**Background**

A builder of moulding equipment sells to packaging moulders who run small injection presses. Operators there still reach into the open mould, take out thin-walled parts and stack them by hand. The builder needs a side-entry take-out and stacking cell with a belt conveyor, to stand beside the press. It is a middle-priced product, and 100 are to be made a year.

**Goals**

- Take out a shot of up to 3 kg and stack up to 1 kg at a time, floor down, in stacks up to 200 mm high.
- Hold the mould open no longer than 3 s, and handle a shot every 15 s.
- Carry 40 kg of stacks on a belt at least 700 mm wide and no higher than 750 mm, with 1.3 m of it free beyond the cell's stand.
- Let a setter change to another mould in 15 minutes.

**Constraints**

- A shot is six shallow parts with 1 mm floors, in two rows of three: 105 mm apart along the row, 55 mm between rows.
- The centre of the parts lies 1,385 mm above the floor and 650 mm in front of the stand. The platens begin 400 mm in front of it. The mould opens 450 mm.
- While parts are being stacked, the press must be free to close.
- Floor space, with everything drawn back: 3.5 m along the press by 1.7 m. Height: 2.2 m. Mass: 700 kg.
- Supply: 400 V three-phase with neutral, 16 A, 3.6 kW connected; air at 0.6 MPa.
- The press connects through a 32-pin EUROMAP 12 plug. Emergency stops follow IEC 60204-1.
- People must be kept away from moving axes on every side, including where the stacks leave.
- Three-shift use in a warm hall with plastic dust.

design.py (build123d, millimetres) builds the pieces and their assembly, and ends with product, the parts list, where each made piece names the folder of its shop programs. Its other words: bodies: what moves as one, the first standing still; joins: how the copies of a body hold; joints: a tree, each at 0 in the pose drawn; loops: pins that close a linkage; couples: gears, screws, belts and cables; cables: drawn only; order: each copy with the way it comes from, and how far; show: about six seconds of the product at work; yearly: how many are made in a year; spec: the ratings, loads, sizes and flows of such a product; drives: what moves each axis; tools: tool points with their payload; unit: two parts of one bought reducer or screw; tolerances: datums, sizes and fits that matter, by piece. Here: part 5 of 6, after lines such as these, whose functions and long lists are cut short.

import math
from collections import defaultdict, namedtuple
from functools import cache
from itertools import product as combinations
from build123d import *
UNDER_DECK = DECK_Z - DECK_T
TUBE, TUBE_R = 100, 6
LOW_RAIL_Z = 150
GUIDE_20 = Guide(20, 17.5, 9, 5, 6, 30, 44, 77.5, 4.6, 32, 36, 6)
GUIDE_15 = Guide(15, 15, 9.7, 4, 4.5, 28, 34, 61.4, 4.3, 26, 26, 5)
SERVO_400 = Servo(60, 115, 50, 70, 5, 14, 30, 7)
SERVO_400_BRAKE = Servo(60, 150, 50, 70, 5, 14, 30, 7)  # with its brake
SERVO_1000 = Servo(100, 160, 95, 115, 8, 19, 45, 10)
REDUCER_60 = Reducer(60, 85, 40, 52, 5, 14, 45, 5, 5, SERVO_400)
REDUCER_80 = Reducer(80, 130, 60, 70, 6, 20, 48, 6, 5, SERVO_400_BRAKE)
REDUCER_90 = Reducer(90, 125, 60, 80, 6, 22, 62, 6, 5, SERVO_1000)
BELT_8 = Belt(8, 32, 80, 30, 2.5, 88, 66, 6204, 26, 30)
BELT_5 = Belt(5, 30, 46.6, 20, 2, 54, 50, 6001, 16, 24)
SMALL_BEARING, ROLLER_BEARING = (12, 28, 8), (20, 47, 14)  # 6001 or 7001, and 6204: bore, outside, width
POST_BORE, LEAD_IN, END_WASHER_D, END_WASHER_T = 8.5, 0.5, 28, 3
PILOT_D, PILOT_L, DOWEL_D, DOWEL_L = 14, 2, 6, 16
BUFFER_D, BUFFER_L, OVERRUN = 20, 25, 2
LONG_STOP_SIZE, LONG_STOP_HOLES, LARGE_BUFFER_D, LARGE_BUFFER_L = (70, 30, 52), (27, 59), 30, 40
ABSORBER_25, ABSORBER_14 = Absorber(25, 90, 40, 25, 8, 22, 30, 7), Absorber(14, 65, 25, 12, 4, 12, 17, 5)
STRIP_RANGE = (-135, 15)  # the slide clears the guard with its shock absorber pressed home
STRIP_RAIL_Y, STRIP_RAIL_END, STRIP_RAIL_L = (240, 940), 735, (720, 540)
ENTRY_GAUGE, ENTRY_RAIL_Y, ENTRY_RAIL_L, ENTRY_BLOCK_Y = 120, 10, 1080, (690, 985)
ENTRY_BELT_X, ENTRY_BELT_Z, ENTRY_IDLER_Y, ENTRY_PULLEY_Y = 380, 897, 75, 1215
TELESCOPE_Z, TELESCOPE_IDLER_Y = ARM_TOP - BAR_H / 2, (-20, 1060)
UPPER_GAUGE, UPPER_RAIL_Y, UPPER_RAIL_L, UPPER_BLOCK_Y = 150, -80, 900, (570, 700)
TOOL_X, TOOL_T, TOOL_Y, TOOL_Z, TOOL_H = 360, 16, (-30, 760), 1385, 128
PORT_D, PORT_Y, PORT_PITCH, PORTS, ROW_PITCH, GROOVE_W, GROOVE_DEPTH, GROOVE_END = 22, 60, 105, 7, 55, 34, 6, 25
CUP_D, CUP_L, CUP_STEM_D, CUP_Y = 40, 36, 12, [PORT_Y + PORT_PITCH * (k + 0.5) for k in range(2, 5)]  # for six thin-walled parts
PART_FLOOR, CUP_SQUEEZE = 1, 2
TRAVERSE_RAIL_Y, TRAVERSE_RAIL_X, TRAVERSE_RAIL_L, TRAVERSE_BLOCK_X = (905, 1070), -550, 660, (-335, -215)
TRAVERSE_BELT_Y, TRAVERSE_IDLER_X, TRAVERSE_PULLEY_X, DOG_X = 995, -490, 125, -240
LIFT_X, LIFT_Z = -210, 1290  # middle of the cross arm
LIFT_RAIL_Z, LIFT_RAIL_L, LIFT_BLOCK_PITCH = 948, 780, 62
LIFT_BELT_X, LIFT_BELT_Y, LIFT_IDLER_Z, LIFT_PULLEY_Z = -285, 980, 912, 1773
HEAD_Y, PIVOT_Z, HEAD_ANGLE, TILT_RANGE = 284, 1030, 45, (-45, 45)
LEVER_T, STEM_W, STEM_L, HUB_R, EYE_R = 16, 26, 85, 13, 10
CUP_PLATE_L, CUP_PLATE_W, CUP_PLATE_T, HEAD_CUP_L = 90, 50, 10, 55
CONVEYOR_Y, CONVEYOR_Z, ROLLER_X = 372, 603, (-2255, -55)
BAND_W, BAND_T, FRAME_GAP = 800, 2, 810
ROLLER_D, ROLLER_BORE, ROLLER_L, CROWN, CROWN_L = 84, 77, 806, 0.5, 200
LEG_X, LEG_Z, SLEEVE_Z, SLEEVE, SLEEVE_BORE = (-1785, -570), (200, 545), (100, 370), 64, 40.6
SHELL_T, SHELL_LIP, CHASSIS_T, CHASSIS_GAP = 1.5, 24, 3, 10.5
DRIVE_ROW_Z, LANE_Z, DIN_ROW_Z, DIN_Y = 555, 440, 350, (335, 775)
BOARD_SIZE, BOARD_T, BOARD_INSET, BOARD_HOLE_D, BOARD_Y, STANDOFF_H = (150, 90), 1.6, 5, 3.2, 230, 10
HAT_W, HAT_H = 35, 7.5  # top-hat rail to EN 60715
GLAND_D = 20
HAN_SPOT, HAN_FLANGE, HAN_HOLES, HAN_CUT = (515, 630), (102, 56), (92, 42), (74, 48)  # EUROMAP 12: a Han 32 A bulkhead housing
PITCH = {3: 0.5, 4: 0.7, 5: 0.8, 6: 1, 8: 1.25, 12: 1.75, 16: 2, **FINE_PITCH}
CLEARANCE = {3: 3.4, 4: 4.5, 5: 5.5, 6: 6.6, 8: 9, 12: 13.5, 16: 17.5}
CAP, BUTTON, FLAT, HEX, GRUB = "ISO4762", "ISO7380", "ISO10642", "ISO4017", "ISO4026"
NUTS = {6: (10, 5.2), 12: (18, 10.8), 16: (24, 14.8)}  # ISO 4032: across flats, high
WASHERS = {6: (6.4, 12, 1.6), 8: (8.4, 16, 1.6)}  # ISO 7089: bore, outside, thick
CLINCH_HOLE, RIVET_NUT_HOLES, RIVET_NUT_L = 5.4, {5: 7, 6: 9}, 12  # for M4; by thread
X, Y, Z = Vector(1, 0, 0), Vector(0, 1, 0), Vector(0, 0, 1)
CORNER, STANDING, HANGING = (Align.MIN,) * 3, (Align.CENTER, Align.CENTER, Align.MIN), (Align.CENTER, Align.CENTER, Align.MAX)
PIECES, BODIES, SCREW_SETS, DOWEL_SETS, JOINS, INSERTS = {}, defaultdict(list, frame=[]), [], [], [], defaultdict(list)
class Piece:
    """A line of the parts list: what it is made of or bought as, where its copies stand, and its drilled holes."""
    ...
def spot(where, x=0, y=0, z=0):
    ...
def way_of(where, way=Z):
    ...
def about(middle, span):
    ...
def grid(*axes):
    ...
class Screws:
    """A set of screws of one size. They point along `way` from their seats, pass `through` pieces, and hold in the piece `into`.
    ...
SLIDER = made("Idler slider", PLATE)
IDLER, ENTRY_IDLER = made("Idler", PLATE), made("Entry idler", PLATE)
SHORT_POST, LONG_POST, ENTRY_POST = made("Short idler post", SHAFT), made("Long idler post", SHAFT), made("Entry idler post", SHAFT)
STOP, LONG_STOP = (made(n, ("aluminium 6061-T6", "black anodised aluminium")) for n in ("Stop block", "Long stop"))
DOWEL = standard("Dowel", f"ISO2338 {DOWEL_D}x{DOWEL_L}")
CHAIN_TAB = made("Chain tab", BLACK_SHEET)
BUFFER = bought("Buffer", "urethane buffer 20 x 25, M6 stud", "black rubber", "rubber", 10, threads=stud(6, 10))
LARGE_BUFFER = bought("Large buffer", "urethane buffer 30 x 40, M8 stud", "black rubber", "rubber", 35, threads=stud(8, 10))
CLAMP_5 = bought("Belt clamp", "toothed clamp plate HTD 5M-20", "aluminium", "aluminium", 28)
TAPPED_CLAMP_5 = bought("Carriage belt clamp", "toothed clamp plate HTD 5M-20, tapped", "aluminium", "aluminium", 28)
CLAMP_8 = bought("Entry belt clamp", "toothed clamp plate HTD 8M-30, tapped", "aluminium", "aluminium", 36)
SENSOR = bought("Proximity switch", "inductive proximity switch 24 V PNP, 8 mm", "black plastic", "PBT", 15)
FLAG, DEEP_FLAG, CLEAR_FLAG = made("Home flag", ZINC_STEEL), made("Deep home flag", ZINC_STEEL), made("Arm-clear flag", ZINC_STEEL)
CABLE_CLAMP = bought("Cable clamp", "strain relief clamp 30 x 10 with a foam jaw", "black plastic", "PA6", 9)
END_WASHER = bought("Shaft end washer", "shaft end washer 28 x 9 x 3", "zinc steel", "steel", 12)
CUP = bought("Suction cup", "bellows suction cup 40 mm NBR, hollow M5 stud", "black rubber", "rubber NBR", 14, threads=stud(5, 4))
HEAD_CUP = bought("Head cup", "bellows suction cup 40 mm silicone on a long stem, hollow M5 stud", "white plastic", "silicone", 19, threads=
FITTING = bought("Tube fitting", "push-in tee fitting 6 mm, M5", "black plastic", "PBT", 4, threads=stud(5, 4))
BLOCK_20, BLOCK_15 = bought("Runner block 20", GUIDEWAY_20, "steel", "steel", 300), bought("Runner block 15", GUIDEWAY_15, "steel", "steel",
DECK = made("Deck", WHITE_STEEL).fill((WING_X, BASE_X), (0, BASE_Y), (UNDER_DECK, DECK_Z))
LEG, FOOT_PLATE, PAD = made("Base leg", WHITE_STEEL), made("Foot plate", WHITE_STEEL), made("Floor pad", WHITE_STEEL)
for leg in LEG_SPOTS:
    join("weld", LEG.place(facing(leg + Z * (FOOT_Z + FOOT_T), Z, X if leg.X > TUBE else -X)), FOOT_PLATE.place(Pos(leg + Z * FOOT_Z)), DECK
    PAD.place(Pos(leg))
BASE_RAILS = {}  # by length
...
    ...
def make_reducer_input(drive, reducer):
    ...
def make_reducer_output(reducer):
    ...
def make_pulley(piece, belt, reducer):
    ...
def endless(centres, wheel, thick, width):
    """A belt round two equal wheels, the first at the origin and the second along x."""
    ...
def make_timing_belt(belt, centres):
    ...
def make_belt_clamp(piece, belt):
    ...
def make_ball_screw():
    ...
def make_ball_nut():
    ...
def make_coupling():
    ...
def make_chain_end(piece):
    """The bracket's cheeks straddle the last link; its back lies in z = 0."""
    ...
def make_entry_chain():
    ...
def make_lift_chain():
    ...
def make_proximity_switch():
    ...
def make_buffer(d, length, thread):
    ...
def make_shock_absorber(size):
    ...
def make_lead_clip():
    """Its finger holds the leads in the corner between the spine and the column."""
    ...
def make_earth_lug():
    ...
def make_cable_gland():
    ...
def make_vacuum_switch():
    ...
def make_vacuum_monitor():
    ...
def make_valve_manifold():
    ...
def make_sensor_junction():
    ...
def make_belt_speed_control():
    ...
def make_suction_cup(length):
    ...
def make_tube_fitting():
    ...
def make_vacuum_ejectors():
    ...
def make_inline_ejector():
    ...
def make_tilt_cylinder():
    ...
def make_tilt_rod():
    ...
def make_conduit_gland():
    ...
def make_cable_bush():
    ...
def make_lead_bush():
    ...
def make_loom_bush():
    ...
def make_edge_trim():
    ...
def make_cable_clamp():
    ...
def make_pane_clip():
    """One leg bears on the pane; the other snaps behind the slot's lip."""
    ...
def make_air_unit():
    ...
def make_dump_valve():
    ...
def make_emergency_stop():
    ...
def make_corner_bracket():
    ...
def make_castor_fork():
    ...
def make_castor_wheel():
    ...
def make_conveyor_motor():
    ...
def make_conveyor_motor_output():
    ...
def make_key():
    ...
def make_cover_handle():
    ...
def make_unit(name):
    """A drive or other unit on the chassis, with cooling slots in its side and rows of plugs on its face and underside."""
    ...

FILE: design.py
def make_top_hat_rail():
    half = [(13.5, 0), (13.5, HAT_H - 1), (HAT_W / 2, HAT_H - 1), (HAT_W / 2, HAT_H), (12.5, HAT_H), (12.5, 1)]
    with BuildPart() as part:
        with BuildSketch(Plane.YZ):
            Polygon(*half, *[(-u, v) for u, v in half[::-1]], align=None)
        extrude(amount=(DIN_Y[1] - DIN_Y[0]) / 2, both=True)
        drill(part, DIN_RAIL)
    return part.part


def make_module(name):
    """A unit that snaps on the top-hat rail, with terminals on its shoulders."""
    (wide, high, deep), edge = MODULES[name], HAT_W / 2
    with BuildPart() as part:
        with Locations((0, 0, HAT_H)):
            Box(wide, high, 0.7 * deep, align=STANDING)
            Box(wide, 0.55 * high, deep, align=STANDING)
            with GridLocations(1, HAT_W + 1.5, 1, 2):
                Box(wide, 3.5, 10, align=STANDING, mode=Mode.SUBTRACT)
        with BuildSketch(Plane.YZ):
            Polygon((edge, HAT_H + 10), (edge, HAT_H - 1), (edge - 0.6, HAT_H - 1), (edge + 0.4, 3), (edge + 1.5, 3), (edge + 1.5, HAT_H + 10), align=None)
            mirror(about=Plane.YZ)
        extrude(amount=wide / 2, both=True)
        with Locations((0, 0, HAT_H + 0.7 * deep)):
            with GridLocations(wide / 3, 0.78 * high, 3, 2):
                Cylinder(2.5, 8, mode=Mode.SUBTRACT)
    return part.part


def make_wall_fitting(name):
    """A switch, socket or fan on a flange, with its body through the wall."""
    cut, pitch, _ = FITTINGS[name]
    with BuildPart() as part:
        with BuildSketch():
            RectangleRounded(pitch + 12, cut + 6, 5)
        extrude(amount=4)
        Cylinder(cut / 2, 18, align=HANGING)
        if name == "Cabinet fan":
            with PolarLocations(cut / 4 + 3, 8):
                Cylinder(cut / 10, 50, mode=Mode.SUBTRACT)
            Cylinder(cut / 2, 14, align=STANDING)  # filter mat in its frame
        else:
            Cylinder(cut / 2, 24, align=STANDING)
        drill(part, PIECES[name])
    return part.part

def make_press_socket():
    with BuildPart() as part:
        with BuildSketch():
            RectangleRounded(*HAN_FLANGE, 4)
        extrude(amount=4)
        with BuildSketch():
            RectangleRounded(HAN_HOLES[0] - 10, HAN_CUT[1], 4)
        extrude(amount=26)
        Box(HAN_CUT[0] - 2, HAN_CUT[1] - 2, 18, align=HANGING)  # the two inserts
        with Locations(*grid(0, about(0, HAN_CUT[1] + 3), 18)):
            Box(60, 3, 10)  # locking levers
        drill(part, PRESS_SOCKET)
    return part.part


# ================================================================ Order of assembly
# Every screw on an axis or a roller goes in with medium thread lock; jack bolts and tension bolts on the stand and base have lock nuts.
def names(*items):
    return [n for item in items for n in (item.names if isinstance(item, (Piece, Screws)) else [item] if isinstance(item, str) else names(*item))]


def put(way, travel, *items):
    return [{"put": names(*items), "from": [round(v, 4) + 0 for v in way], "travel": round(travel)}]


def first(*items):
    return [{"put": names(*items)}]


def each(way, travel, *items):
    return [step for name in names(*items) for step in put(way, travel, name)]


def fix(*sets, clear=2):
    """Drives each set of screws home from `clear` outside its holes, after its washers."""
    steps = []
    for s in sets:
        if isinstance(s, Screws):
            steps += (put(-s.way, 10, s.washers) if s.washers else []) + put(-s.way, s.length + s.sunk + clear, s)
        else:
            steps += fix(*s, clear=clear)
    return steps


def slide_nuts(way, travel, *sets):
    return put(way, travel, [s.nuts for s in sets])


def group(name, way, travel, *parts):
    """Builds the parts aside, then brings them in as one."""
    return [{"group": name, "steps": [step for part in parts for step in part]}, *put(way, travel, f"@{name}")]


def threaded(piece):
    return [{"put": piece.names, "in_place": "threaded"}]


def lay(tracks, end=-1):
    """Screws each rail down and runs its blocks on from one end."""
    return [step for t in tracks for step in put(t.up, 30, t.rail) + fix(t.screws) + [s for b in t.blocks[::end] for s in put(t.along * end, t.length + 40, b)]]


def mount_drive(d):
    return put(-d.out, 80, d.case, d.hub, d.shaft) + fix(d.face) + put(d.out, 45, d.wheel) + fix(d.grub) + put(-d.out, 50, d.motor, d.rotor) + fix(d.back) + fix(d.pinch, clear=50)


def mount_idler(i, travel=20, way=None):
    wheel = group(f"{i.name} wheel", i.out, 45, first(i.wheel), put(-i.out, 12, i.bearings[0]), put(i.out, 12, i.bearings[1]))
    return group(i.name, way or i.out, travel, first(i.slider), put(i.out, 10, i.post), wheel, fix(i.bolt)) + fix(i.locks)


def mount_stop(stop, *more):
    return put(way_of(stop.where), 20, stop.name) + fix(stop.screws, *more)


def mount_small(*parts):
    """Puts on parts that come as a name and its screws."""
    return [step for name, screws in parts for step in put(-screws.way, 8, name) + fix(screws)]


def set_nuts(*hosts):
    """Presses the clinch nuts and sets the rivet nuts of these copies."""
    return [step for host in names(*hosts) for name, way in INSERTS[host] for step in put(way, RIVET_NUT_L + 1 if "Rivet" in name else 4, name)]


def with_nuts(way, travel, *hosts):
    return [step for host in names(*hosts) for step in group(f"{host} with nuts", way, travel, first(host), set_nuts(host))]


def hook(piece, *moves):
    return [{"put": names(piece), "path": [list(move) for move in moves]}]


def mount(piece, screws, travel=30):
    return put(-screws.way, travel, piece) + fix(screws)


def base_steps():
    steps = first(LEG.names[0])
    rails = {name: where for piece in BASE_RAILS.values() for name, where in zip(piece.names, piece.places)}
    steps += each(Z, 700, LEG.names[1:]) + each(-Z, 30, FOOT_PLATE)
    for level in (LOW_RAIL_Z, UNDER_DECK - TUBE):
        steps += each(Z, 700, [name for name, where in rails.items() if abs(where.position.Z - level - TUBE / 2) < 1])
        if level == LOW_RAIL_Z:
            steps += put(Z, 700, BEARER_TUBE)
    steps += put(-X, 30, SKIRT) + put(Z, 30, DECK) + put(-Z, TUBE + 10, RIB, FIXED_PAD, FLOAT_PAD) + put(Z, 10, STRIP_SEATS, TRAVERSE_SEAT)
    steps += fix(JACKS, clear=120) + put(-Z, 110, JACK_NUTS) + put(-Z, 25, PAD_NUTS) + put(-Z, 10, PAD)
    return steps + set_nuts(BEARER_TUBE, list(rails)) + put(Z, 20, BUSH, LEAD_BUSH) + mount_small(*zip((p.names[0] for p in REAR_PARTS), REAR_SCREWS))


def strip_steps():
    motor = group("strip motor", -X, 45, first(STRIP_PLATE), put(-X, 45, STRIP_MOTOR, STRIP_ROTOR), fix(STRIP_MOTOR_SCREWS))
    screw = group("ball screw", -Z, 160, first(BALL_SCREW, BALL_NUT), group("nut bracket", X, 130, first(NUT_BRACKET), fix(STRIP_ABSORBERS)), fix(BALL_NUT_SCREWS),
                  group("fixed end", -X, 100, first(FIXED_BLOCK), put(-X, 20, SCREW_BEARINGS[1]), put(-X, 12, SCREW_BEARINGS[0]), mount(BEARING_COVER, BEARING_COVER_SCREWS)), put(-X, 50, LOCK_NUT),
                  put(X, 20, SCREW_BEARINGS[2]), put(X, 20, FLOAT_BLOCK), put(-X, 25, COUPLING), motor, fix(COUPLING_SCREWS, clear=20))
    steps = screw + fix(HANGER_SCREWS) + lay(STRIP_TRACKS, 1)
    steps += mount_small(STRIP_SENSOR, TRAVERSE_SENSOR) + group("near shoe", Z, 30, first(SHOES[0]), mount_small(STRIP_FLAG))
    return steps + put(Z, 30, SHOES[1]) + fix(SHOE_SCREWS) + put(Z, 20, BEAM_DOWELS, SHIM) + put(Z, 30, BEAM) + fix(BEAM_SCREWS, NUT_BRACKET_SCREWS)


def entry_steps():
    steps = lay(ENTRY_TRACKS) + mount_small(*ENTRY_SENSORS) + mount(ANCHOR, ANCHOR_SCREWS) + mount(ENTRY_STOP, ENTRY_STOP_SCREWS) + fix(ENTRY_ABSORBERS)
    steps += mount(IDLER_ANGLE, ANGLE_SCREWS[0]) + mount_idler(ENTRY_IDLER_SET, 110, -X)
    steps += group("drive end", -X, 130, first(DRIVE_ANGLE), mount_drive(ENTRY_DRIVE), mount_small(SLIDE_CLAMP)) + fix(ANGLE_SCREWS[1])
    steps += mount(FRONT_END, END_SCREWS[0]) + mount(REAR_END, END_SCREWS[1]) + fix(ENTRY_JACK) + threaded(ENTRY_BELT) + with_nuts(-X, 110, HOOD) + fix(HOOD_SCREWS)
    return steps + with_nuts(X, 30, TRAY) + fix(TRAY_SCREWS) + put(X, 70, ENTRY_CHAIN, ENTRY_CHAIN_END) + fix(ENTRY_CHAIN_SCREWS)


def arm_steps():
    frame = group("arm top", Z, 60, first(NEAR_BAR), put(X, 20, ARM_TIE), put(X, 20, FAR_BAR), put(-X, 20, NEAR_SIDE), put(X, 20, FAR_SIDE), fix(TIE_SCREWS, BAR_SCREWS),
                  lay(UPPER_TRACKS), *map(mount_stop, UPPER_STOPS, UPPER_BUFFERS), *[mount_idler(i, 60, Z) for i in TELESCOPE_IDLERS], put(-Y, 20, TIP), fix(TIP_SCREWS, TIP_JACK))
    steps = group("saddle", Z, 30, first(SADDLE), mount_small(*ENTRY_FLAGS)) + fix(SADDLE_SCREWS) + frame + put(-X, 20, SIDE_DOWELS[0], YOKE_DOWELS) + put(X, 20, SIDE_DOWELS[1])
    steps += fix(SIDE_SCREWS) + threaded(TELESCOPE_BELT) + mount_small(ANCHOR_CLAMP)
    return steps + put(X, 8, YOKE_CLAMP[0]) + mount(YOKE, YOKE_SCREWS) + fix(YOKE_CLAMP[1]) + put(X, 20, ARM_TAB) + fix(ARM_TAB_SCREWS, ENTRY_CHAIN_END_SCREWS)


def tool_steps():
    plates, screws = zip(*TOOL_CLAMPS)
    steps = hook(list(plates), -Z * 8, X * 35, Z * 80) + put(Z, 30, TOOL_DOG) + fix(screws) + mount(CARRIAGE, CARRIAGE_SCREWS) + fix(TOOL_DOG_SCREWS)
    steps += mount(TOOL_BAR, TOOL_BAR_SCREWS) + slide_nuts(-X, 200, MOUNT_SCREWS)
    steps += put(Z, 20, PILLAR) + mount(MOUNT, MOUNT_SCREWS) + fix(PILLAR_SCREW) + put(-X, 20, TOOL_DOWELS)
    steps += group("take-out plate", -X, 40, first(TOOL), fix(TOOL_CUPS, TOOL_FITTINGS)) + fix(TOOL_SCREWS) + mount(VALVE_PLATE, VALVE_PLATE_SCREWS) + mount(EJECTOR, EJECTOR_SCREWS)
    return steps + mount(MONITOR, MONITOR_SCREWS) + with_nuts(X, 20, LUG) + fix(LUG_SCREWS) + put(Z, 20, CONDUIT_END) + fix(CONDUIT_SCREWS)

def stacker_steps():
    steps = group("traverse drive", -Z, 100, first(TRAVERSE_PLATE), mount_drive(TRAVERSE_DRIVE))
    steps += group("traverse tail", -Z, 100, first(TRAVERSE_IDLER_PLATE), mount_idler(TRAVERSE_IDLER)) + fix(TRAVERSE_PLATE_SCREWS) + mount_stop(JACK_BLOCK, TRAVERSE_JACK) + threaded(TRAVERSE_BELT) + lay(TRAVERSE_TRACKS)
    steps += group("column", Z, 80, first(SOLE), put(Z, 20, COLUMN), put(Z, 20, CAP_PLATE), put(Z, 20, LIFT_MOTOR_PLATE), put(-Z, 20, DOG), fix(DOG_SCREWS),
                   mount_small(TRAVERSE_FLAG), mount_idler(LIFT_IDLER, 150), fix(LIFT_JACK))
    steps += fix(SOLE_SCREWS) + mount_small(DOG_CLAMP) + hook(TRAVERSE_GUARD, -Z * 200, Y * 450) + fix(TRAVERSE_GUARD_SCREWS)
    for stop, damper in zip(TRAVERSE_STOPS, TRAVERSE_ABSORBERS):
        steps += mount_stop(stop, damper)
    steps += put(-Y, 20, SPINE_DOWELS) + mount(SPINE, SPINE_SCREWS) + lay([LIFT_TRACK], 1) + mount_stop(LIFT_STOP, LIFT_BUFFERS) + mount_small(*LIFT_SENSORS, (LEAD_CLIP, LEAD_CLIP_SCREWS))
    steps += mount_drive(LIFT_DRIVE) + threaded(LIFT_BELT) + put(-X, 80, TOP_HOOD) + fix(TOP_HOOD_SCREWS)
    steps += with_nuts(-X, 30, BOX_CHASSIS) + fix(BOX_SCREWS) + put(-Y, 80, MANIFOLD, JUNCTION) + fix(BOX_PART_SCREWS)
    steps += with_nuts(Y, 20, LOOP_BRACKET) + fix(LOOP_BRACKET_SCREWS) + mount_small(*LOOP_CLAMPS)
    steps += group("valve box cover", -Y, 110, first(BOX_COVER), put(Y, 60, EDGE_TRIM)) + fix(BOX_COVER_SCREWS)
    steps += with_nuts(Y, 20, COLUMN_TAB) + fix(COLUMN_TAB_SCREWS) + put(Y, 70, LIFT_CHAIN, LIFT_CHAIN_END) + fix(LIFT_CHAIN_SCREWS)
    steps += mount(LIFT_PLATE, LIFT_PLATE_SCREWS) + put(X, 130, LIFT_DOG) + mount_small(LIFT_CLAMP) + mount(LINK, LINK_SCREWS) + fix(LIFT_DOG_SCREWS, LIFT_CHAIN_END_SCREWS) + put(-Y, 20, FLANGE_DOWELS)
    arm = [first(CROSS_ARM), slide_nuts(-Y, 420, HANGER_BOLTS, CROSS_STUD, CROSS_SWITCH_SCREWS, *[screws for _, screws in CROSS_CLAMPS]), mount(ARM_FLANGE, CROSS_SCREWS),
           mount(CROSS_CAP, CROSS_CAP_SCREWS), fix(CROSS_STUD), mount(CROSS_SWITCH, CROSS_SWITCH_SCREWS), mount_small(*CROSS_CLAMPS)]
    steps += group("cross arm", -Y, 30, *arm) + fix(ARM_FLANGE_SCREWS) + mount(LIFT_FLAG, LIFT_FLAG_SCREWS)
    cheeks = [group(f"cheek {k + 1}", way, 30, first(CHEEK.names[k]), put(-way, 12, PIVOT_BEARINGS[k])) for k, way in enumerate((Y, -Y))]
    head = [first(LEVER), put(Y, 20, PIN_BUSH), put(Y, 60, PIVOT_SHAFT), fix(PIVOT_GRUB), mount(CUP_PLATE, CUP_PLATE_SCREWS), fix(HEAD_CUPS, HEAD_FITTINGS), put(Y, 40, SPACER.names[0]), put(-Y, 40, SPACER.names[1]),
            put(Z, 50, BARREL, ROD), put(-Y, 45, FORK_PIN), put(-Z, 20, E_CLIP), put(Y, 55, TRUNNION_PIN), *cheeks, fix(TRUNNION_SCREWS), mount(HANGER, CHEEK_SCREWS), mount(APRON, APRON_SCREWS)]
    return steps + group("head", -Z, 30, *head) + fix(HANGER_BOLTS)


def cabinet_steps():
    shell = [first(SHELL), set_nuts(SHELL), put(X, 20, CHASSIS_STANDOFF), with_nuts(-Y, 10, PLUG_WALL), with_nuts(Y, 10, FAN_WALL), put(Y, 20, LOOM_BUSH),
             put(Z, 30, EARTH_LUG.names[3]), fix(SHELL_EARTH, clear=40), put(-Z, 12, EARTH_NUTS[1])]
    chassis = [first(CHASSIS), set_nuts(CHASSIS), mount(EARTH_LUG.names[0], CHASSIS_EARTH), put(X, 12, EARTH_NUTS[0]), put(X, 20, BOARD_STANDOFF), mount(BOARD, BOARD_SCREWS),
               put(-X, 30, [PIECES[n] for n in UNITS]), fix(UNIT_SCREWS), mount(DIN_RAIL, DIN_SCREWS), put(-X, 20, [PIECES[n] for n in MODULES])]
    steps = group("cabinet", -X, 700, *shell)
    steps[-1:] = hook("@cabinet", Z * 12, -X * 700)
    steps += fix(SHELL_SCREWS, clear=40) + put(-Y, 20, GLAND) + put(Y, 10, GLAND_NUT)
    steps += group("chassis", -X, 260, *chassis) + fix(CHASSIS_SCREWS) + mount(EARTH_LUG.names[1], BASE_EARTH)
    for name, screws in zip(FITTINGS, FITTING_SCREWS):
        steps += mount(PIECES[name], screws)
    cover = [first(DOOR), put(-X, 10, HANDLE), fix(HANDLE_SCREWS), mount(EARTH_LUG.names[4], DOOR_EARTH), put(-X, 12, EARTH_NUTS[2])]
    return steps + mount(PRESS_SOCKET, PRESS_SOCKET_SCREWS) + group("cabinet cover", -X, 30, *cover) + fix(DOOR_SCREWS)


def guard_steps():
    steps = []
    for w, straps in ((SIDE_WALL, [STRAP_SCREWS[1]]), (REAR_WALL, [STRAP_SCREWS[0], STRAP_SCREWS[2]]), (END_WALL, [STRAP_SCREWS[3], STRAP_SCREWS[5]])):
        along = way_of(w.where, X)
        if w.middle:
            steps += group(w.sill.name, Z, 50, first(w.sill), put(Z, 20, w.middle[0]), fix(w.middle[1]), slide_nuts(Z, 40, w.tee[2]))
        else:
            steps += put(Z, 50, w.sill)
        steps += fix(w.feet) + put(Z, 50, w.posts) + fix(w.ends[:2]) + put(Z, POST_H, w.pane)
        steps += group(w.head.name, Z, 100, first(w.head), slide_nuts(along, w.length, *straps, *(w.tee[1:2] if w.tee else []))) + fix(w.ends[2:])
        steps += [step for name, way in w.clips for step in put(way, 20, name)]
        if w.tee:
            steps += mount(w.tee[0], w.tee[1]) + fix(w.tee[2])
    return steps + group("guard tie", Z, 50, first(GUARD_TIE), slide_nuts(-X, 100, STRAP_SCREWS[4])) + fix(TIE_SCREW) + put(Z, 20, STRAP) + fix(STRAP_SCREWS)


def conveyor_steps():
    stand = []
    for k in range(len(LEG_X)):
        legs = STAND_LEGS[2 * k:2 * k + 2]
        low = [first(LOWER_MEMBER.names[k]), slide_nuts(Y, FRAME_GAP, *[leg.gussets[0].member for leg in legs])]
        high = [first(UPPER_MEMBER.names[k])]
        for leg in legs:
            low += [put(leg.out, 20, leg.sleeve), put(-Z, 50, leg.plug), fix(leg.plug_bolts), put(-Z, 30, leg.castor), put(-Z, 20, leg.gussets[0].name), fix(leg.gussets[0].wall, leg.gussets[0].member, clear=45)]
            high += [put(leg.out, 20, leg.leg), fix(leg.member_screw), slide_nuts(Z, 250, leg.lock, leg.bracket_bolts), mount(leg.bracket, leg.bracket_bolts)]
        nuts = ROD_NUTS[k]
        low += [group(f"height screw {k + 1}", Z, 310, first(HEIGHT_ROD.names[k]), put(Z, 150, nuts[2]), put(Z, 100, nuts[1])), put(-Z, 230, nuts[3]),
                group(f"upper trestle {k + 1}", Z, 180, *high), put(Z, 40, nuts[0]), fix([leg.lock for leg in legs])]
        stand += group(f"trestle {k + 1}", X * (2 * k - 1), 50, *low)
    for k in range(2):
        gussets = [g for leg in STAND_LEGS[k::2] for g in leg.gussets[1:]]
        stand += group(f"brace {k + 1}", STAND_LEGS[k].out, 70, first(BRACE.names[k]), slide_nuts(X, LEG_X[1] - LEG_X[0], *[g.member for g in gussets]))
        stand += [step for g in gussets for step in put(g.away, 20, g.name) + fix(g.wall, g.member, clear=45)]
    top = [first(BED_MEMBER)]
    for k, (_, out) in enumerate(OUTWARD):
        nuts = [GUIDE_SCREWS[k], *[leg.hang_screws for leg in STAND_LEGS[k::2]], *[s for e in ROLLER_ENDS[k::2] for s in (e.plate_screws, e.block_screws)], *[CONTROL_PLATE_SCREWS, CONVEYOR_EARTH, BELT_STOP_SCREWS] * k]
        top += [group(f"side rail {k + 1}", out, 30, first(SIDE_RAIL.names[k]), slide_nuts(X, FRAME_X[1] - FRAME_X[0], *nuts)), fix(MEMBER_SCREWS[k])]
    top += [put(Z, 20, BED)]
    for k in range(2):
        ends = ROLLER_ENDS[2 * k:2 * k + 2]
        roller = [first(ROLLER.names[k]), *[put(e.out, 30, e.stub) for e in ends]]
        roller += [group(f"housing {2 * k + n + 1}", e.out, 140, first(e.housing), put(-e.out, 20, e.rings)) for n, e in enumerate(ends)]
        top += [group(f"roller {k + 1}", -ends[0].inward, 60, *roller)]
    for ends, between in ((ROLLER_ENDS[1::2], put(-Y, 900, BAND)), (ROLLER_ENDS[::2], put(Z, 20, BELT_GUIDE) + fix(GUIDE_SCREWS))):
        for e in ends:
            top += [put(e.out, 120, e.plate), fix(e.housing_screws, e.plate_screws), mount(e.block, e.block_screws),
                    group(e.jack.names[0], e.inward, 60, first(e.jack), put(-e.inward, 45, e.nut))]
        top += [between]
    top += [put(-Z, 20, KEY), put(Y, 100, GEAR_MOTOR, GEAR_OUTPUT), fix(GEAR_MOTOR_SCREWS), fix(SHAFT_END_SCREW),
            with_nuts(Y, 30, CONTROL_PLATE), fix(CONTROL_PLATE_SCREWS), mount(CONTROL, CONTROL_SCREWS), mount(EARTH_LUG.names[2], CONVEYOR_EARTH), mount(BELT_STOP, BELT_STOP_SCREWS)]
    return group("conveyor", -Y, 1100, stand, group("conveyor top", Z, 60, *top), fix([leg.hang_screws for leg in STAND_LEGS], clear=110))


if __name__ == "__main__":
    assembly = Compound(children=[
        *PIECES["Idler slider"].copies(make_idler_slider()),  # Idler slider
        *PIECES["Idler"].copies(make_idler()),  # Idler
        *PIECES["Entry idler"].copies(make_entry_idler()),  # Entry idler
        *PIECES["Short idler post"].copies(make_short_idler_post()),  # Short idler post
        *PIECES["Long idler post"].copies(make_long_idler_post()),  # Long idler post
        *PIECES["Entry idler post"].copies(make_entry_idler_post()),  # Entry idler post
        *PIECES["Stop block"].copies(make_stop_block()),  # Stop block
        *PIECES["Long stop"].copies(make_long_stop()),  # Long stop
        *PIECES["Entry stop"].copies(make_entry_stop()),  # Entry stop
        *PIECES["Traverse stop"].copies(make_traverse_stop()),  # Traverse stop
        *PIECES["Chain tab"].copies(make_chain_tab()),  # Chain tab
        *PIECES["Home flag"].copies(make_home_flag()),  # Home flag
        *PIECES["Deep home flag"].copies(make_deep_home_flag()),  # Deep home flag
        *PIECES["Arm-clear flag"].copies(make_arm_clear_flag()),  # Arm-clear flag
        *PIECES["Deck"].copies(make_deck()),  # Deck
        *PIECES["Base leg"].copies(make_base_leg()),  # Base leg
        *PIECES["Foot plate"].copies(make_foot_plate()),  # Foot plate
        *PIECES["Floor pad"].copies(make_floor_pad()),  # Floor pad
        *PIECES["Base rail 580"].copies(make_base_rail(580)),  # Base rail 580
        *PIECES["Base rail 1150"].copies(make_base_rail(1150)),  # Base rail 1150
        *PIECES["Base rail 1260"].copies(make_base_rail(1260)),  # Base rail 1260
        *PIECES["Base rail 280"].copies(make_base_rail(280)),  # Base rail 280
        *PIECES["Base rail 770"].copies(make_base_rail(770)),  # Base rail 770
        *PIECES["Cabinet bearer"].copies(make_cabinet_bearer()),  # Cabinet bearer

        *PIECES["End skirt"].copies(make_end_skirt()),  # End skirt
        *PIECES["Deck rib"].copies(make_deck_rib()),  # Deck rib
        *PIECES["Near rail seat"].copies(make_rail_seat(STRIP_SEATS[0], GUIDE_20)),  # Near rail seat
        *PIECES["Far rail seat"].copies(make_rail_seat(STRIP_SEATS[1], GUIDE_20)),  # Far rail seat
        *PIECES["Traverse rail seat"].copies(make_rail_seat(TRAVERSE_SEAT, GUIDE_15)),  # Traverse rail seat
        *PIECES["Fixed hanger pad"].copies(make_hanger_pad(FIXED_PAD)),  # Fixed hanger pad
        *PIECES["Floating hanger pad"].copies(make_hanger_pad(FLOAT_PAD)),  # Floating hanger pad
        *PIECES["Wall post"].copies(make_wall_post()),  # Wall post
        *PIECES["End post"].copies(make_end_post()),  # End post
        *PIECES["Middle post"].copies(make_middle_post()),  # Middle post
        *PIECES["Tee plate"].copies(make_tee_plate()),  # Tee plate
        *PIECES["Side sill"].copies(make_sill(SIDE_WALL)),  # Side sill
        *PIECES["Side head rail"].copies(make_head_rail(SIDE_WALL)),  # Side head rail
        *PIECES["Side pane"].copies(make_pane(SIDE_WALL)),  # Side pane
        *PIECES["Rear sill"].copies(make_sill(REAR_WALL)),  # Rear sill
        *PIECES["Rear head rail"].copies(make_head_rail(REAR_WALL)),  # Rear head rail
        *PIECES["Rear pane"].copies(make_pane(REAR_WALL)),  # Rear pane
        *PIECES["End sill"].copies(make_sill(END_WALL)),  # End sill
        *PIECES["End head rail"].copies(make_head_rail(END_WALL)),  # End head rail
        *PIECES["End pane"].copies(make_pane(END_WALL)),  # End pane
        *PIECES["Guard tie"].copies(make_guard_tie()),  # Guard tie
        *PIECES["Corner strap"].copies(make_corner_strap()),  # Corner strap
        *PIECES["Lower slide"].copies(make_lower_slide()),  # Lower slide
        *PIECES["Near shoe"].copies(make_near_shoe()),  # Near shoe
        *PIECES["Far shoe"].copies(make_far_shoe()),  # Far shoe
        *PIECES["Fixed bearing block"].copies(make_fixed_bearing_block()),  # Fixed bearing block
        *PIECES["Floating bearing block"].copies(make_floating_bearing_block()),  # Floating bearing block
        *PIECES["Strip motor plate"].copies(make_strip_motor_plate()),  # Strip motor plate
        *PIECES["Nut bracket"].copies(make_nut_bracket()),  # Nut bracket
        *PIECES["Nut shim"].copies(make_nut_shim()),  # Nut shim
        *PIECES["Bearing cover"].copies(make_bearing_cover()),  # Bearing cover
        *PIECES["Front end plate"].copies(make_front_end_plate()),  # Front end plate
        *PIECES["Rear end plate"].copies(make_rear_end_plate()),  # Rear end plate
        *PIECES["Idler angle"].copies(make_idler_angle()),  # Idler angle
        *PIECES["Drive angle"].copies(make_drive_angle()),  # Drive angle
        *PIECES["Pulley hood"].copies(make_pulley_hood()),  # Pulley hood
        *PIECES["Chain tray"].copies(make_chain_tray()),  # Chain tray
        *PIECES["Arm saddle"].copies(make_arm_saddle()),  # Arm saddle
        *PIECES["Near arm side"].copies(make_near_arm_side()),  # Near arm side
        *PIECES["Far arm side"].copies(make_far_arm_side()),  # Far arm side
        *PIECES["Near rail bar"].copies(make_near_rail_bar()),  # Near rail bar
        *PIECES["Far rail bar"].copies(make_far_rail_bar()),  # Far rail bar
        *PIECES["Arm tie"].copies(make_arm_tie()),  # Arm tie
        *PIECES["Tip plate"].copies(make_tip_plate()),  # Tip plate
        *PIECES["Belt anchor"].copies(make_belt_anchor()),  # Belt anchor
        *PIECES["Belt yoke"].copies(make_belt_yoke()),  # Belt yoke
        *PIECES["Tool carriage"].copies(make_tool_carriage()),  # Tool carriage
        *PIECES["Carriage dog"].copies(make_carriage_dog()),  # Carriage dog
        *PIECES["Tool bar"].copies(make_tool_bar()),  # Tool bar
        *PIECES["Take-out plate"].copies(make_take_out_plate()),  # Take-out plate
        *PIECES["Tool mount"].copies(make_tool_mount()),  # Tool mount
        *PIECES["Mount pillar"].copies(make_mount_pillar()),  # Mount pillar
        *PIECES["Ejector plate"].copies(make_ejector_plate()),  # Ejector plate
        *PIECES["Conduit lug"].copies(make_conduit_lug()),  # Conduit lug
        *PIECES["Traverse motor plate"].copies(make_traverse_motor_plate()),  # Traverse motor plate
        *PIECES["Traverse guard"].copies(make_traverse_guard()),  # Traverse guard
        *PIECES["Traverse idler plate"].copies(make_traverse_idler_plate()),  # Traverse idler plate
        *PIECES["Column sole"].copies(make_column_sole()),  # Column sole
        *PIECES["Column cap"].copies(make_column_cap()),  # Column cap
        *PIECES["Column"].copies(make_column()),  # Column
        *PIECES["Lift motor plate"].copies(make_lift_motor_plate()),  # Lift motor plate
        *PIECES["Traverse dog"].copies(make_traverse_dog()),  # Traverse dog
        *PIECES["Lift spine"].copies(make_lift_spine()),  # Lift spine
        *PIECES["Lift hood"].copies(make_lift_hood()),  # Lift hood
        *PIECES["Valve box cover"].copies(make_valve_box_cover()),  # Valve box cover
        *PIECES["Valve box chassis"].copies(make_valve_box_chassis()),  # Valve box chassis
        *PIECES["Loop bracket"].copies(make_loop_bracket()),  # Loop bracket
        *PIECES["Lift plate"].copies(make_lift_plate()),  # Lift plate
        *PIECES["Cross arm flange"].copies(make_cross_arm_flange()),  # Cross arm flange
        *PIECES["Lift flag"].copies(make_lift_flag()),  # Lift flag
        *PIECES["Cross arm"].copies(make_cross_arm()),  # Cross arm
        *PIECES["Cross arm cap"].copies(make_cross_arm_cap()),  # Cross arm cap
        *PIECES["Lift link"].copies(make_lift_link()),  # Lift link
        *PIECES["Lift dog"].copies(make_lift_dog()),  # Lift dog
        *PIECES["Hanger plate"].copies(make_hanger_plate()),  # Hanger plate
        *PIECES["Hanger cheek"].copies(make_hanger_cheek()),  # Hanger cheek
        *PIECES["Hanger cover"].copies(make_hanger_cover()),  # Hanger cover
        *PIECES["Head lever"].copies(make_head_lever()),  # Head lever
        *PIECES["Cup plate"].copies(make_cup_plate()),  # Cup plate
        *PIECES["Pivot shaft"].copies(make_pivot_shaft()),  # Pivot shaft
        *PIECES["Pivot spacer"].copies(make_pivot_spacer()),  # Pivot spacer
        *PIECES["Trunnion pin"].copies(make_trunnion_pin()),  # Trunnion pin
        *PIECES["Fork pin"].copies(make_fork_pin()),  # Fork pin
        *PIECES["Conveyor side rail"].copies(make_conveyor_side_rail()),  # Conveyor side rail
        *PIECES["Bed member"].copies(make_bed_member()),  # Bed member
        *PIECES["Belt guide"].copies(make_belt_guide()),  # Belt guide
        *PIECES["Slider bed"].copies(make_slider_bed()),  # Slider bed
        *PIECES["Roller end plate"].copies(make_roller_end_plate()),  # Roller end plate
        *PIECES["Motor end plate"].copies(make_motor_end_plate()),  # Motor end plate
        *PIECES["Roller tube"].copies(make_roller_tube()),  # Roller tube
        *PIECES["Roller stub"].copies(make_roller_stub()),  # Roller stub
        *PIECES["Drive stub"].copies(make_drive_stub()),  # Drive stub
        *PIECES["Roller bearing housing"].copies(make_roller_bearing_housing()),  # Roller bearing housing
        *PIECES["Tension block"].copies(make_tension_block()),  # Tension block
        *PIECES["Control box plate"].copies(make_control_box_plate()),  # Control box plate
        *PIECES["Upper leg"].copies(make_upper_leg()),  # Upper leg
        *PIECES["Leg sleeve"].copies(make_leg_sleeve()),  # Leg sleeve
        *PIECES["Leg bracket"].copies(make_leg_bracket()),  # Leg bracket
        *PIECES["Castor plug"].copies(make_castor_plug()),  # Castor plug
        *PIECES["Upper cross member"].copies(make_upper_cross_member()),  # Upper cross member
        *PIECES["Lower cross member"].copies(make_lower_cross_member()),  # Lower cross member
        *PIECES["Long brace"].copies(make_long_brace()),  # Long brace
        *PIECES["Cabinet shell"].copies(make_cabinet_shell()),  # Cabinet shell
        *PIECES["Cabinet plug wall"].copies(make_cabinet_plug_wall()),  # Cabinet plug wall
        *PIECES["Cabinet fan wall"].copies(make_cabinet_fan_wall()),  # Cabinet fan wall
        *PIECES["Cabinet cover"].copies(make_cabinet_cover()),  # Cabinet cover
        *PIECES["Cabinet chassis"].copies(make_cabinet_chassis()),  # Cabinet chassis
        *PIECES["Output board"].copies(make_output_board()),  # Output board
        *PIECES["Buffer"].copies(make_buffer(BUFFER_D, BUFFER_L, 6)),  # Buffer
        *PIECES["Large buffer"].copies(make_buffer(LARGE_BUFFER_D, LARGE_BUFFER_L, 8)),  # Large buffer
        *PIECES["Entry shock absorber"].copies(make_shock_absorber(ABSORBER_25)),  # Entry shock absorber
        *PIECES["Traverse shock absorber"].copies(make_shock_absorber(ABSORBER_14)),  # Traverse shock absorber
        *PIECES["Strip shock absorber"].copies(make_shock_absorber(ABSORBER_14)),  # Strip shock absorber
        *PIECES["Belt clamp"].copies(make_belt_clamp(CLAMP_5, BELT_5)),  # Belt clamp
        *PIECES["Carriage belt clamp"].copies(make_belt_clamp(TAPPED_CLAMP_5, BELT_5)),  # Carriage belt clamp
        *PIECES["Entry belt clamp"].copies(make_belt_clamp(CLAMP_8, BELT_8)),  # Entry belt clamp
        *PIECES["Proximity switch"].copies(make_proximity_switch()),  # Proximity switch
        *PIECES["Cable clamp"].copies(make_cable_clamp()),  # Cable clamp
        *PIECES["Shaft end washer"].copies(ring_of(CLEARANCE[8], END_WASHER_D, END_WASHER_T)),  # Shaft end washer
        *PIECES["Suction cup"].copies(make_suction_cup(CUP_L)),  # Suction cup
        *PIECES["Head cup"].copies(make_suction_cup(HEAD_CUP_L)),  # Head cup
        *PIECES["Tube fitting"].copies(make_tube_fitting()),  # Tube fitting
        *PIECES["Runner block 20"].copies(make_runner_block(BLOCK_20, GUIDE_20)),  # Runner block 20
        *PIECES["Runner block 15"].copies(make_runner_block(BLOCK_15, GUIDE_15)),  # Runner block 15
        *PIECES["Cable bush"].copies(make_cable_bush()),  # Cable bush
        *PIECES["Lead bush"].copies(make_lead_bush()),  # Lead bush
        *PIECES["Air unit"].copies(make_air_unit()),  # Air unit
        *PIECES["Dump valve"].copies(make_dump_valve()),  # Dump valve
        *PIECES["Emergency stop"].copies(make_emergency_stop()),  # Emergency stop
        *PIECES["Rivet nut M5"].copies(make_rivet_nut(5)),  # Rivet nut M5
        *PIECES["Pane clip"].copies(make_pane_clip()),  # Pane clip
        *PIECES["Slot nut M6"].copies(make_slot_nut(6)),  # Slot nut M6
        *PIECES["Near strip rail"].copies(make_rail(STRIP_RAILS[0], GUIDE_20, STRIP_RAIL_L[0])),  # Near strip rail
        *PIECES["Far strip rail"].copies(make_rail(STRIP_RAILS[1], GUIDE_20, STRIP_RAIL_L[1])),  # Far strip rail
        *PIECES["Ball screw"].copies(make_ball_screw()),  # Ball screw
        *PIECES["Ball nut"].copies(make_ball_nut()),  # Ball nut
        *PIECES["Lock nut"].copies(hex_nut(12, 19, 10)),  # Lock nut
        *PIECES["Coupling"].copies(make_coupling()),  # Coupling
        *PIECES["Strip motor"].copies(make_servo_motor(STRIP_MOTOR, SERVO_400)),  # Strip motor
        *PIECES["Strip rotor"].copies(make_rotor(SERVO_400)),  # Strip rotor
        *PIECES["Entry reducer"].copies(make_reducer(ENTRY_DRIVE, REDUCER_90)),  # Entry reducer
        *PIECES["Entry reducer input"].copies(make_reducer_input(ENTRY_DRIVE, REDUCER_90)),  # Entry reducer input
        *PIECES["Entry reducer output"].copies(make_reducer_output(REDUCER_90)),  # Entry reducer output
        *PIECES["Entry pulley"].copies(make_pulley(ENTRY_DRIVE.wheel, BELT_8, REDUCER_90)),  # Entry pulley
        *PIECES["Entry motor"].copies(make_servo_motor(ENTRY_DRIVE.motor, REDUCER_90.servo)),  # Entry motor
        *PIECES["Entry rotor"].copies(make_rotor(REDUCER_90.servo)),  # Entry rotor
        *PIECES["Entry belt"].copies(make_timing_belt(BELT_8, ENTRY_PULLEY_Y - ENTRY_IDLER_Y)),  # Entry belt
        *PIECES["Entry rail"].copies(make_rail(ENTRY_RAIL, GUIDE_20, ENTRY_RAIL_L)),  # Entry rail
        *PIECES["Entry chain"].copies(make_entry_chain()),  # Entry chain
        *PIECES["Entry chain end"].copies(make_chain_end(ENTRY_CHAIN_END)),  # Entry chain end
        *PIECES["Telescope belt"].copies(make_timing_belt(BELT_5, TELESCOPE_IDLER_Y[1] - TELESCOPE_IDLER_Y[0])),  # Telescope belt
        *PIECES["Upper rail"].copies(make_rail(UPPER_RAIL, GUIDE_15, UPPER_RAIL_L)),  # Upper rail
        *PIECES["Slot nut M8"].copies(make_slot_nut(8)),  # Slot nut M8
        *PIECES["Vacuum ejectors"].copies(make_vacuum_ejectors()),  # Vacuum ejectors
        *PIECES["Vacuum monitor"].copies(make_vacuum_monitor()),  # Vacuum monitor
        *PIECES["Conduit gland"].copies(make_conduit_gland()),  # Conduit gland
        *PIECES["Traverse rail"].copies(make_rail(TRAVERSE_RAIL, GUIDE_15, TRAVERSE_RAIL_L)),  # Traverse rail
        *PIECES["Traverse reducer"].copies(make_reducer(TRAVERSE_DRIVE, REDUCER_60)),  # Traverse reducer
        *PIECES["Traverse reducer input"].copies(make_reducer_input(TRAVERSE_DRIVE, REDUCER_60)),  # Traverse reducer input
        *PIECES["Traverse reducer output"].copies(make_reducer_output(REDUCER_60)),  # Traverse reducer output
        *PIECES["Traverse pulley"].copies(make_pulley(TRAVERSE_DRIVE.wheel, BELT_5, REDUCER_60)),  # Traverse pulley
        *PIECES["Traverse motor"].copies(make_servo_motor(TRAVERSE_DRIVE.motor, REDUCER_60.servo)),  # Traverse motor
        *PIECES["Traverse rotor"].copies(make_rotor(REDUCER_60.servo)),  # Traverse rotor
        *PIECES["Traverse belt"].copies(make_timing_belt(BELT_5, TRAVERSE_PULLEY_X - TRAVERSE_IDLER_X)),  # Traverse belt
        *PIECES["Lift rail"].copies(make_rail(LIFT_RAIL, GUIDE_15, LIFT_RAIL_L)),  # Lift rail
        *PIECES["Lift reducer"].copies(make_reducer(LIFT_DRIVE, REDUCER_80)),  # Lift reducer
        *PIECES["Lift reducer input"].copies(make_reducer_input(LIFT_DRIVE, REDUCER_80)),  # Lift reducer input
        *PIECES["Lift reducer output"].copies(make_reducer_output(REDUCER_80)),  # Lift reducer output
        *PIECES["Lift pulley"].copies(make_pulley(LIFT_DRIVE.wheel, BELT_5, REDUCER_80)),  # Lift pulley
        *PIECES["Lift motor"].copies(make_servo_motor(LIFT_DRIVE.motor, REDUCER_80.servo)),  # Lift motor
        *PIECES["Lift rotor"].copies(make_rotor(REDUCER_80.servo)),  # Lift rotor
        *PIECES["Lift belt"].copies(make_timing_belt(BELT_5, LIFT_PULLEY_Z - LIFT_IDLER_Z)),  # Lift belt
        *PIECES["Valve manifold"].copies(make_valve_manifold()),  # Valve manifold
        *PIECES["Sensor junction"].copies(make_sensor_junction()),  # Sensor junction
        *PIECES["Edge trim"].copies(make_edge_trim()),  # Edge trim
        *PIECES["Lift chain"].copies(make_lift_chain()),  # Lift chain
        *PIECES["Lift chain end"].copies(make_chain_end(LIFT_CHAIN_END)),  # Lift chain end
        *PIECES["Lead clip"].copies(make_lead_clip()),  # Lead clip
        *PIECES["Slot nut M4"].copies(make_slot_nut(4)),  # Slot nut M4
        *PIECES["Slot nut M5"].copies(make_slot_nut(5)),  # Slot nut M5
        *PIECES["Vacuum switch"].copies(make_vacuum_switch()),  # Vacuum switch
        *PIECES["Inline ejector"].copies(make_inline_ejector()),  # Inline ejector
        *PIECES["Crank bush"].copies(make_crank_bush()),  # Crank bush
        *PIECES["Tilt cylinder"].copies(make_tilt_cylinder()),  # Tilt cylinder
        *PIECES["Tilt rod"].copies(make_tilt_rod()),  # Tilt rod
        *PIECES["Conveyor belt"].copies(endless(ROLLER_X[1] - ROLLER_X[0], ROLLER_D, BAND_T, BAND_W)),  # Conveyor belt
        *PIECES["Conveyor motor"].copies(make_conveyor_motor()),  # Conveyor motor
        *PIECES["Conveyor motor output"].copies(make_conveyor_motor_output()),  # Conveyor motor output
        *PIECES["Key"].copies(make_key()),  # Key
        *PIECES["Belt speed control"].copies(make_belt_speed_control()),  # Belt speed control
        *PIECES["Corner bracket"].copies(make_corner_bracket()),  # Corner bracket
        *PIECES["Castor fork"].copies(make_castor_fork()),  # Castor fork
        *PIECES["Castor wheel"].copies(make_castor_wheel()),  # Castor wheel
        *PIECES["Rivet nut M6"].copies(make_rivet_nut(6)),  # Rivet nut M6
        *PIECES["Cover handle"].copies(make_cover_handle()),  # Cover handle
        *PIECES["Motion controller"].copies(make_unit("Motion controller")),  # Motion controller
        *PIECES["Entry drive"].copies(make_unit("Entry drive")),  # Entry drive
        *PIECES["Lift drive"].copies(make_unit("Lift drive")),  # Lift drive
        *PIECES["Small drive"].copies(make_unit("Small drive")),  # Small drive
        *PIECES["Braking resistor"].copies(make_unit("Braking resistor")),  # Braking resistor
        *PIECES["Mains filter"].copies(make_unit("Mains filter")),  # Mains filter
        *PIECES["Top-hat rail"].copies(make_top_hat_rail()),  # Top-hat rail
        *PIECES["Power supply"].copies(make_module("Power supply")),  # Power supply
        *PIECES["Safety relay"].copies(make_module("Safety relay")),  # Safety relay
        *PIECES["Contactor"].copies(make_module("Contactor")),  # Contactor
        *PIECES["Circuit breaker"].copies(make_module("Circuit breaker")),  # Circuit breaker
        *PIECES["Residual-current breaker"].copies(make_module("Residual-current breaker")),  # Residual-current breaker
        *PIECES["Terminal row"].copies(make_module("Terminal row")),  # Terminal row
        *PIECES["Earth lug"].copies(make_earth_lug()),  # Earth lug
        *PIECES["Isolator"].copies(make_wall_fitting("Isolator")),  # Isolator
        *PIECES["Pendant socket"].copies(make_wall_fitting("Pendant socket")),  # Pendant socket
        *PIECES["Press socket"].copies(make_press_socket()),  # Press socket
        *PIECES["Cabinet fan"].copies(make_wall_fitting("Cabinet fan")),  # Cabinet fan
        *PIECES["Cable gland"].copies(make_cable_gland()),  # Cable gland
        *PIECES["Gland nut"].copies(hex_nut(GLAND_D, 26, 6)),  # Gland nut
        *PIECES["Loom bush"].copies(make_loom_bush()),  # Loom bush
        *PIECES["Bolt M16x130"].copies(make_screw(HEX, 16, 130)),  # Bolt M16x130
        *PIECES["Nut M16"].copies(hex_nut(16, *NUTS[16])),  # Nut M16
        *PIECES["Cap screw M5x16"].copies(make_screw(CAP, 5, 16)),  # Cap screw M5x16
        *PIECES["Button screw M6x35"].copies(make_screw(BUTTON, 6, 35)),  # Button screw M6x35
        *PIECES["Cap screw M8x45"].copies(make_screw(CAP, 8, 45)),  # Cap screw M8x45
        *PIECES["Cap screw M6x12"].copies(make_screw(CAP, 6, 12)),  # Cap screw M6x12
        *PIECES["Button screw M6x12"].copies(make_screw(BUTTON, 6, 12)),  # Button screw M6x12
        *PIECES["Cap screw M5x20"].copies(make_screw(CAP, 5, 20)),  # Cap screw M5x20
        *PIECES["Cap screw M8x95"].copies(make_screw(CAP, 8, 95)),  # Cap screw M8x95
        *PIECES["Sunk screw M6x25"].copies(make_screw(FLAT, 6, 25)),  # Sunk screw M6x25
        *PIECES["Cap screw M6x95"].copies(make_screw(CAP, 6, 95)),  # Cap screw M6x95
        *PIECES["Cap screw M4x20"].copies(make_screw(CAP, 4, 20)),  # Cap screw M4x20
        *PIECES["Button screw M4x20"].copies(make_screw(BUTTON, 4, 20)),  # Button screw M4x20
        *PIECES["Bearing 7001 outer"].copies(make_bearing_ring(SMALL_BEARING, "outer")),  # Bearing 7001 outer
        *PIECES["Bearing 7001 inner"].copies(make_bearing_ring(SMALL_BEARING, "inner")),  # Bearing 7001 inner
        *PIECES["Bearing 6001 outer"].copies(make_bearing_ring(SMALL_BEARING, "outer")),  # Bearing 6001 outer
        *PIECES["Bearing 6001 inner"].copies(make_bearing_ring(SMALL_BEARING, "inner")),  # Bearing 6001 inner
        *PIECES["Cap screw M4x12"].copies(make_screw(CAP, 4, 12)),  # Cap screw M4x12
        *PIECES["Cap screw M6x25"].copies(make_screw(CAP, 6, 25)),  # Cap screw M6x25
        *PIECES["Clinch nut"].copies(make_clinch_nut()),  # Clinch nut
        *PIECES["Cap screw M4x16"].copies(make_screw(CAP, 4, 16)),  # Cap screw M4x16
        *PIECES["Cap screw M6x20"].copies(make_screw(CAP, 6, 20)),  # Cap screw M6x20
        *PIECES["Cap screw M8x20"].copies(make_screw(CAP, 8, 20)),  # Cap screw M8x20
        *PIECES["Set screw M5x8"].copies(make_screw(GRUB, 5, 8)),  # Set screw M5x8
        *PIECES["Bearing 6204 outer"].copies(make_bearing_ring(ROLLER_BEARING, "outer")),  # Bearing 6204 outer
        *PIECES["Bearing 6204 inner"].copies(make_bearing_ring(ROLLER_BEARING, "inner")),  # Bearing 6204 inner
        *PIECES["Cap screw M8x55"].copies(make_screw(CAP, 8, 55)),  # Cap screw M8x55
        *PIECES["Washer M6"].copies(ring_of(*WASHERS[6])),  # Washer M6
        *PIECES["Cap screw M6x45"].copies(make_screw(CAP, 6, 45)),  # Cap screw M6x45
        *PIECES["Cap screw M6x60"].copies(make_screw(CAP, 6, 60)),  # Cap screw M6x60
        *PIECES["Cap screw M6x65"].copies(make_screw(CAP, 6, 65)),  # Cap screw M6x65
        *PIECES["Cap screw M3x20"].copies(make_screw(CAP, 3, 20)),  # Cap screw M3x20
        *PIECES["Cap screw M4x25"].copies(make_screw(CAP, 4, 25)),  # Cap screw M4x25
        *PIECES["Button screw M5x8"].copies(make_screw(BUTTON, 5, 8)),  # Button screw M5x8
        *PIECES["Button screw M4x8"].copies(make_screw(BUTTON, 4, 8)),  # Button screw M4x8
        *PIECES["Sunk screw M5x16"].copies(make_screw(FLAT, 5, 16)),  # Sunk screw M5x16
        *PIECES["Button screw M6x20"].copies(make_screw(BUTTON, 6, 20)),  # Button screw M6x20
        *PIECES["Sunk screw M6x45"].copies(make_screw(FLAT, 6, 45)),  # Sunk screw M6x45
        *PIECES["Washer M8"].copies(ring_of(*WASHERS[8])),  # Washer M8
        *PIECES["Cap screw M8x75"].copies(make_screw(CAP, 8, 75)),  # Cap screw M8x75
        *PIECES["Cap screw M6x30"].copies(make_screw(CAP, 6, 30)),  # Cap screw M6x30
        *PIECES["Cap screw M6x22"].copies(make_screw(CAP, 6, 22)),  # Cap screw M6x22
        *PIECES["Button screw M4x16"].copies(make_screw(BUTTON, 4, 16)),  # Button screw M4x16
        *PIECES["Cap screw M6x16"].copies(make_screw(CAP, 6, 16)),  # Cap screw M6x16
        *PIECES["Cap screw M5x10"].copies(make_screw(CAP, 5, 10)),  # Cap screw M5x10
        *PIECES["Cap screw M8x40"].copies(make_screw(CAP, 8, 40)),  # Cap screw M8x40
        *PIECES["Dowel"].copies(turned(bush_outline(0, DOWEL_D, DOWEL_L, 0.6))),  # Dowel
        *PIECES["Cap screw M3x25"].copies(make_screw(CAP, 3, 25)),  # Cap screw M3x25
        *PIECES["Cap screw M4x10"].copies(make_screw(CAP, 4, 10)),  # Cap screw M4x10
        *PIECES["Cap screw M6x55"].copies(make_screw(CAP, 6, 55)),  # Cap screw M6x55
        *PIECES["Button screw M5x12"].copies(make_screw(BUTTON, 5, 12)),  # Button screw M5x12
        *PIECES["Cap screw M8x50"].copies(make_screw(CAP, 8, 50)),  # Cap screw M8x50
        *PIECES["Bolt M6x40"].copies(make_screw(HEX, 6, 40)),  # Bolt M6x40
        *PIECES["Cap screw M5x60"].copies(make_screw(CAP, 5, 60)),  # Cap screw M5x60
        *PIECES["Button screw M4x6"].copies(make_screw(BUTTON, 4, 6)),  # Button screw M4x6
        *PIECES["Cap screw M4x8"].copies(make_screw(CAP, 4, 8)),  # Cap screw M4x8
        *PIECES["Cap screw M5x8"].copies(make_screw(CAP, 5, 8)),  # Cap screw M5x8
        *PIECES["Button screw M4x10"].copies(make_screw(BUTTON, 4, 10)),  # Button screw M4x10
        *PIECES["Cap screw M8x25"].copies(make_screw(CAP, 8, 25)),  # Cap screw M8x25
        *PIECES["Button screw M8x20"].copies(make_screw(BUTTON, 8, 20)),  # Button screw M8x20
        *PIECES["Cap screw M4x14"].copies(make_screw(CAP, 4, 14)),  # Cap screw M4x14
        *PIECES["Cap screw M8x22"].copies(make_screw(CAP, 8, 22)),  # Cap screw M8x22
        *PIECES["Button screw M5x20"].copies(make_screw(BUTTON, 5, 20)),  # Button screw M5x20
        *PIECES["E-clip"].copies(make_e_clip()),  # E-clip
        *PIECES["Button screw M6x14"].copies(make_screw(BUTTON, 6, 14)),  # Button screw M6x14
        *PIECES["Nut M6"].copies(hex_nut(6, *NUTS[6])),  # Nut M6
        *PIECES["Sunk screw M5x20"].copies(make_screw(FLAT, 5, 20)),  # Sunk screw M5x20
        *PIECES["Button screw M8x22"].copies(make_screw(BUTTON, 8, 22)),  # Button screw M8x22
        *PIECES["Cap screw M6x100"].copies(make_screw(CAP, 6, 100)),  # Cap screw M6x100
        *PIECES["Height screw"].copies(make_height_screw()),  # Height screw
        *PIECES["Nut M12"].copies(hex_nut(12, *NUTS[12])),  # Nut M12
        *PIECES["Bolt M8x22"].copies(make_screw(HEX, 8, 22)),  # Bolt M8x22
        *PIECES["Bolt M8x14"].copies(make_screw(HEX, 8, 14)),  # Bolt M8x14
        *PIECES["Cap screw M8x14"].copies(make_screw(CAP, 8, 14)),  # Cap screw M8x14
        *PIECES["Button screw M8x16"].copies(make_screw(BUTTON, 8, 16)),  # Button screw M8x16
        *PIECES["Cap screw M6x14"].copies(make_screw(CAP, 6, 14)),  # Cap screw M6x14
        *PIECES["Chassis stand-off"].copies(ring_of(5, 7.1, SHELL_T + CHASSIS_GAP)),  # Chassis stand-off
        *PIECES["Board stand-off"].copies(ring_of(3, 4.2, STANDOFF_H)),  # Board stand-off
        *PIECES["Cap screw M3x6"].copies(make_screw(CAP, 3, 6)),  # Cap screw M3x6
        *PIECES["Cap screw M6x10"].copies(make_screw(CAP, 6, 10)),  # Cap screw M6x10
        *PIECES["Button screw M6x25"].copies(make_screw(BUTTON, 6, 25)),  # Button screw M6x25
        *PIECES["Cap screw M8x65"].copies(make_screw(CAP, 8, 65)),  # Cap screw M8x65
        *PIECES["Button screw M8x12"].copies(make_screw(BUTTON, 8, 12)),  # Button screw M8x12
        *PIECES["Bolt M6x60"].copies(make_screw(HEX, 6, 60)),  # Bolt M6x60
        *PIECES["Cap screw M5x14"].copies(make_screw(CAP, 5, 14)),  # Cap screw M5x14
    ])

    # Bought parts list the threads that their screws hold in.
    for piece in PIECES.values():
        if "bought" in piece.entry and (taps := [b for b in piece.holes if b.kind == "tap"]):
            piece.entry["threads"] = [{"male": False, "d": b.d, "pitch": PITCH[b.d], "from": list(b.at), "to": list(b.at + b.way * min(b.depth, b.wall))} for b in taps]


# ================================================================ Axes
def slide(name, on, moves, at, axis, travel):
    return {"name": name, "type": "slide", "on": on, "moves": moves, "at": list(at), "axis": list(axis), "range": list(travel)}


def hinge(name, on, at, axis, moves=None, **more):
    return {"name": name, "type": "hinge", "on": on, "moves": moves or name, "at": list(at), "axis": list(axis), **more}


def belt_axis(joint, on, drive, idler_set, belt_piece, belt, reducer, dog, sign):
    """The hinges, couples and rating of an axis that a servo drives through a reducer and a belt."""
    pulley, rotor, travel = f"{joint} pulley", f"{joint} rotor", belt.pitch * belt.teeth
    joints = [hinge(n, on, drive.where.position, drive.out) for n in (pulley, rotor)] + [hinge(idler_set.name, on, idler_set.where.position, drive.out)]
    couples = [{"follows": pulley, "drive": joint, "ratio": sign * 360 / travel, "between": [drive.wheel.names[0], dog], "belt": belt_piece.names[0]},
               {"follows": idler_set.name, "drive": pulley, "between": [idler_set.wheel, drive.wheel.names[0]], "belt": belt_piece.names[0]},
               {"follows": rotor, "drive": pulley, "ratio": reducer.ratio, "between": names(drive.hub, drive.shaft), "unit": True}]
    return joints, couples, rating(joint, drive.motor, drive.rotor, reducer.servo, travel / reducer.ratio, 0.94)


def rating(joint, motor, rotor, servo, travel, efficiency):
    """Thrust and speed from the motor's torque at 3,000 rpm, and the travel in one of its turns."""
    thrust = 2000 * math.pi * efficiency / travel
    rated, peak = {SERVO_400: (1.27, 3.8), SERVO_400_BRAKE: (1.27, 3.8), SERVO_1000: (3.18, 9.5)}[servo]
    return {"joint": joint, "by": names(motor, rotor), "rated": int(rated * thrust), "peak": int(peak * thrust), "speed": int(travel * 50), "brake": servo is SERVO_400_BRAKE}

BELT_AXES = [belt_axis("entry", "slide", ENTRY_DRIVE, ENTRY_IDLER_SET, ENTRY_BELT, BELT_8, REDUCER_90, YOKE_CLAMP[0], 1),
             belt_axis("traverse", "frame", TRAVERSE_DRIVE, TRAVERSE_IDLER, TRAVERSE_BELT, BELT_5, REDUCER_60, DOG_CLAMP[0], -1),
             belt_axis("lift", "column", LIFT_DRIVE, LIFT_IDLER, LIFT_BELT, BELT_5, REDUCER_80, LIFT_CLAMP[0], 1)]
TOOL_POINT = Vector(TOOL_X + GROOVE_DEPTH - CUP_L, sum(CUP_Y) / len(CUP_Y), TOOL_Z)
HEAD_POINT = spot(CUP_PLATE_AT, z=CUP_PLATE_T + HEAD_CUP_L)
HEAD_REACH = STEM_L + CUP_PLATE_T + HEAD_CUP_L
# The working points lie inside the ranges. At the hand-over both cups press on the part's floor; at the set-down that floor lies on the belt
HAND_OVER = {"entry": (HEAD_Y - CUP_Y[0]) / 2, "strip": STRIP_RANGE[0] + 10, "lift": TOOL_Z - PIVOT_Z, "tilt": TILT_RANGE[0]}
HAND_OVER["traverse"] = TOOL_POINT.X + HAND_OVER["strip"] - PART_FLOOR + CUP_SQUEEZE - LIFT_X - HEAD_REACH
SET_DOWN = CONVEYOR_Z + ROLLER_D / 2 + BAND_T + PART_FLOOR + HEAD_REACH - PIVOT_Z

# ================================================================ Cables and air lines
def cable(d, *way, finish="black rubber"):
    """A cable past corner points, which it rounds. A body's name, or a bend radius, among them holds for the corners that follow."""
    body, radius, corners = "frame", 6 * d, []
    for item in way:
        if isinstance(item, str):
            body = item
        elif isinstance(item, (int, float)):
            radius = item
        else:
            corners.append((body, Vector(item), radius))
    runs = [b[1] - a[1] for a, b in zip(corners, corners[1:])]
    wanted = [0, *(c[2] * math.tan(math.radians(a.get_angle(b)) / 2) for c, a, b in zip(corners[1:], runs, runs[1:])), 0]
    share = [min(1, run.length / max(a + b, 1e-6)) for run, a, b in zip(runs, wanted, wanted[1:])]
    through = [(*corners[0][:2], runs[0])]
    for k, (body, corner, _) in enumerate(corners[1:], 1):
        for run, side in zip(runs[k - 1:k + 1], (-1, 1)):
            point = corner + run.normalized() * side * wanted[k] * min(share[k - 1:k + 1])
            if (point - through[-1][1]).length > 1:
                through.append((body, point, run))
    return {"d": d, "finish": finish, "through": [[b, [round(v, 1) for v in p], [round(v, 3) + 0 for v in w.normalized()]] for b, p, w in through]}
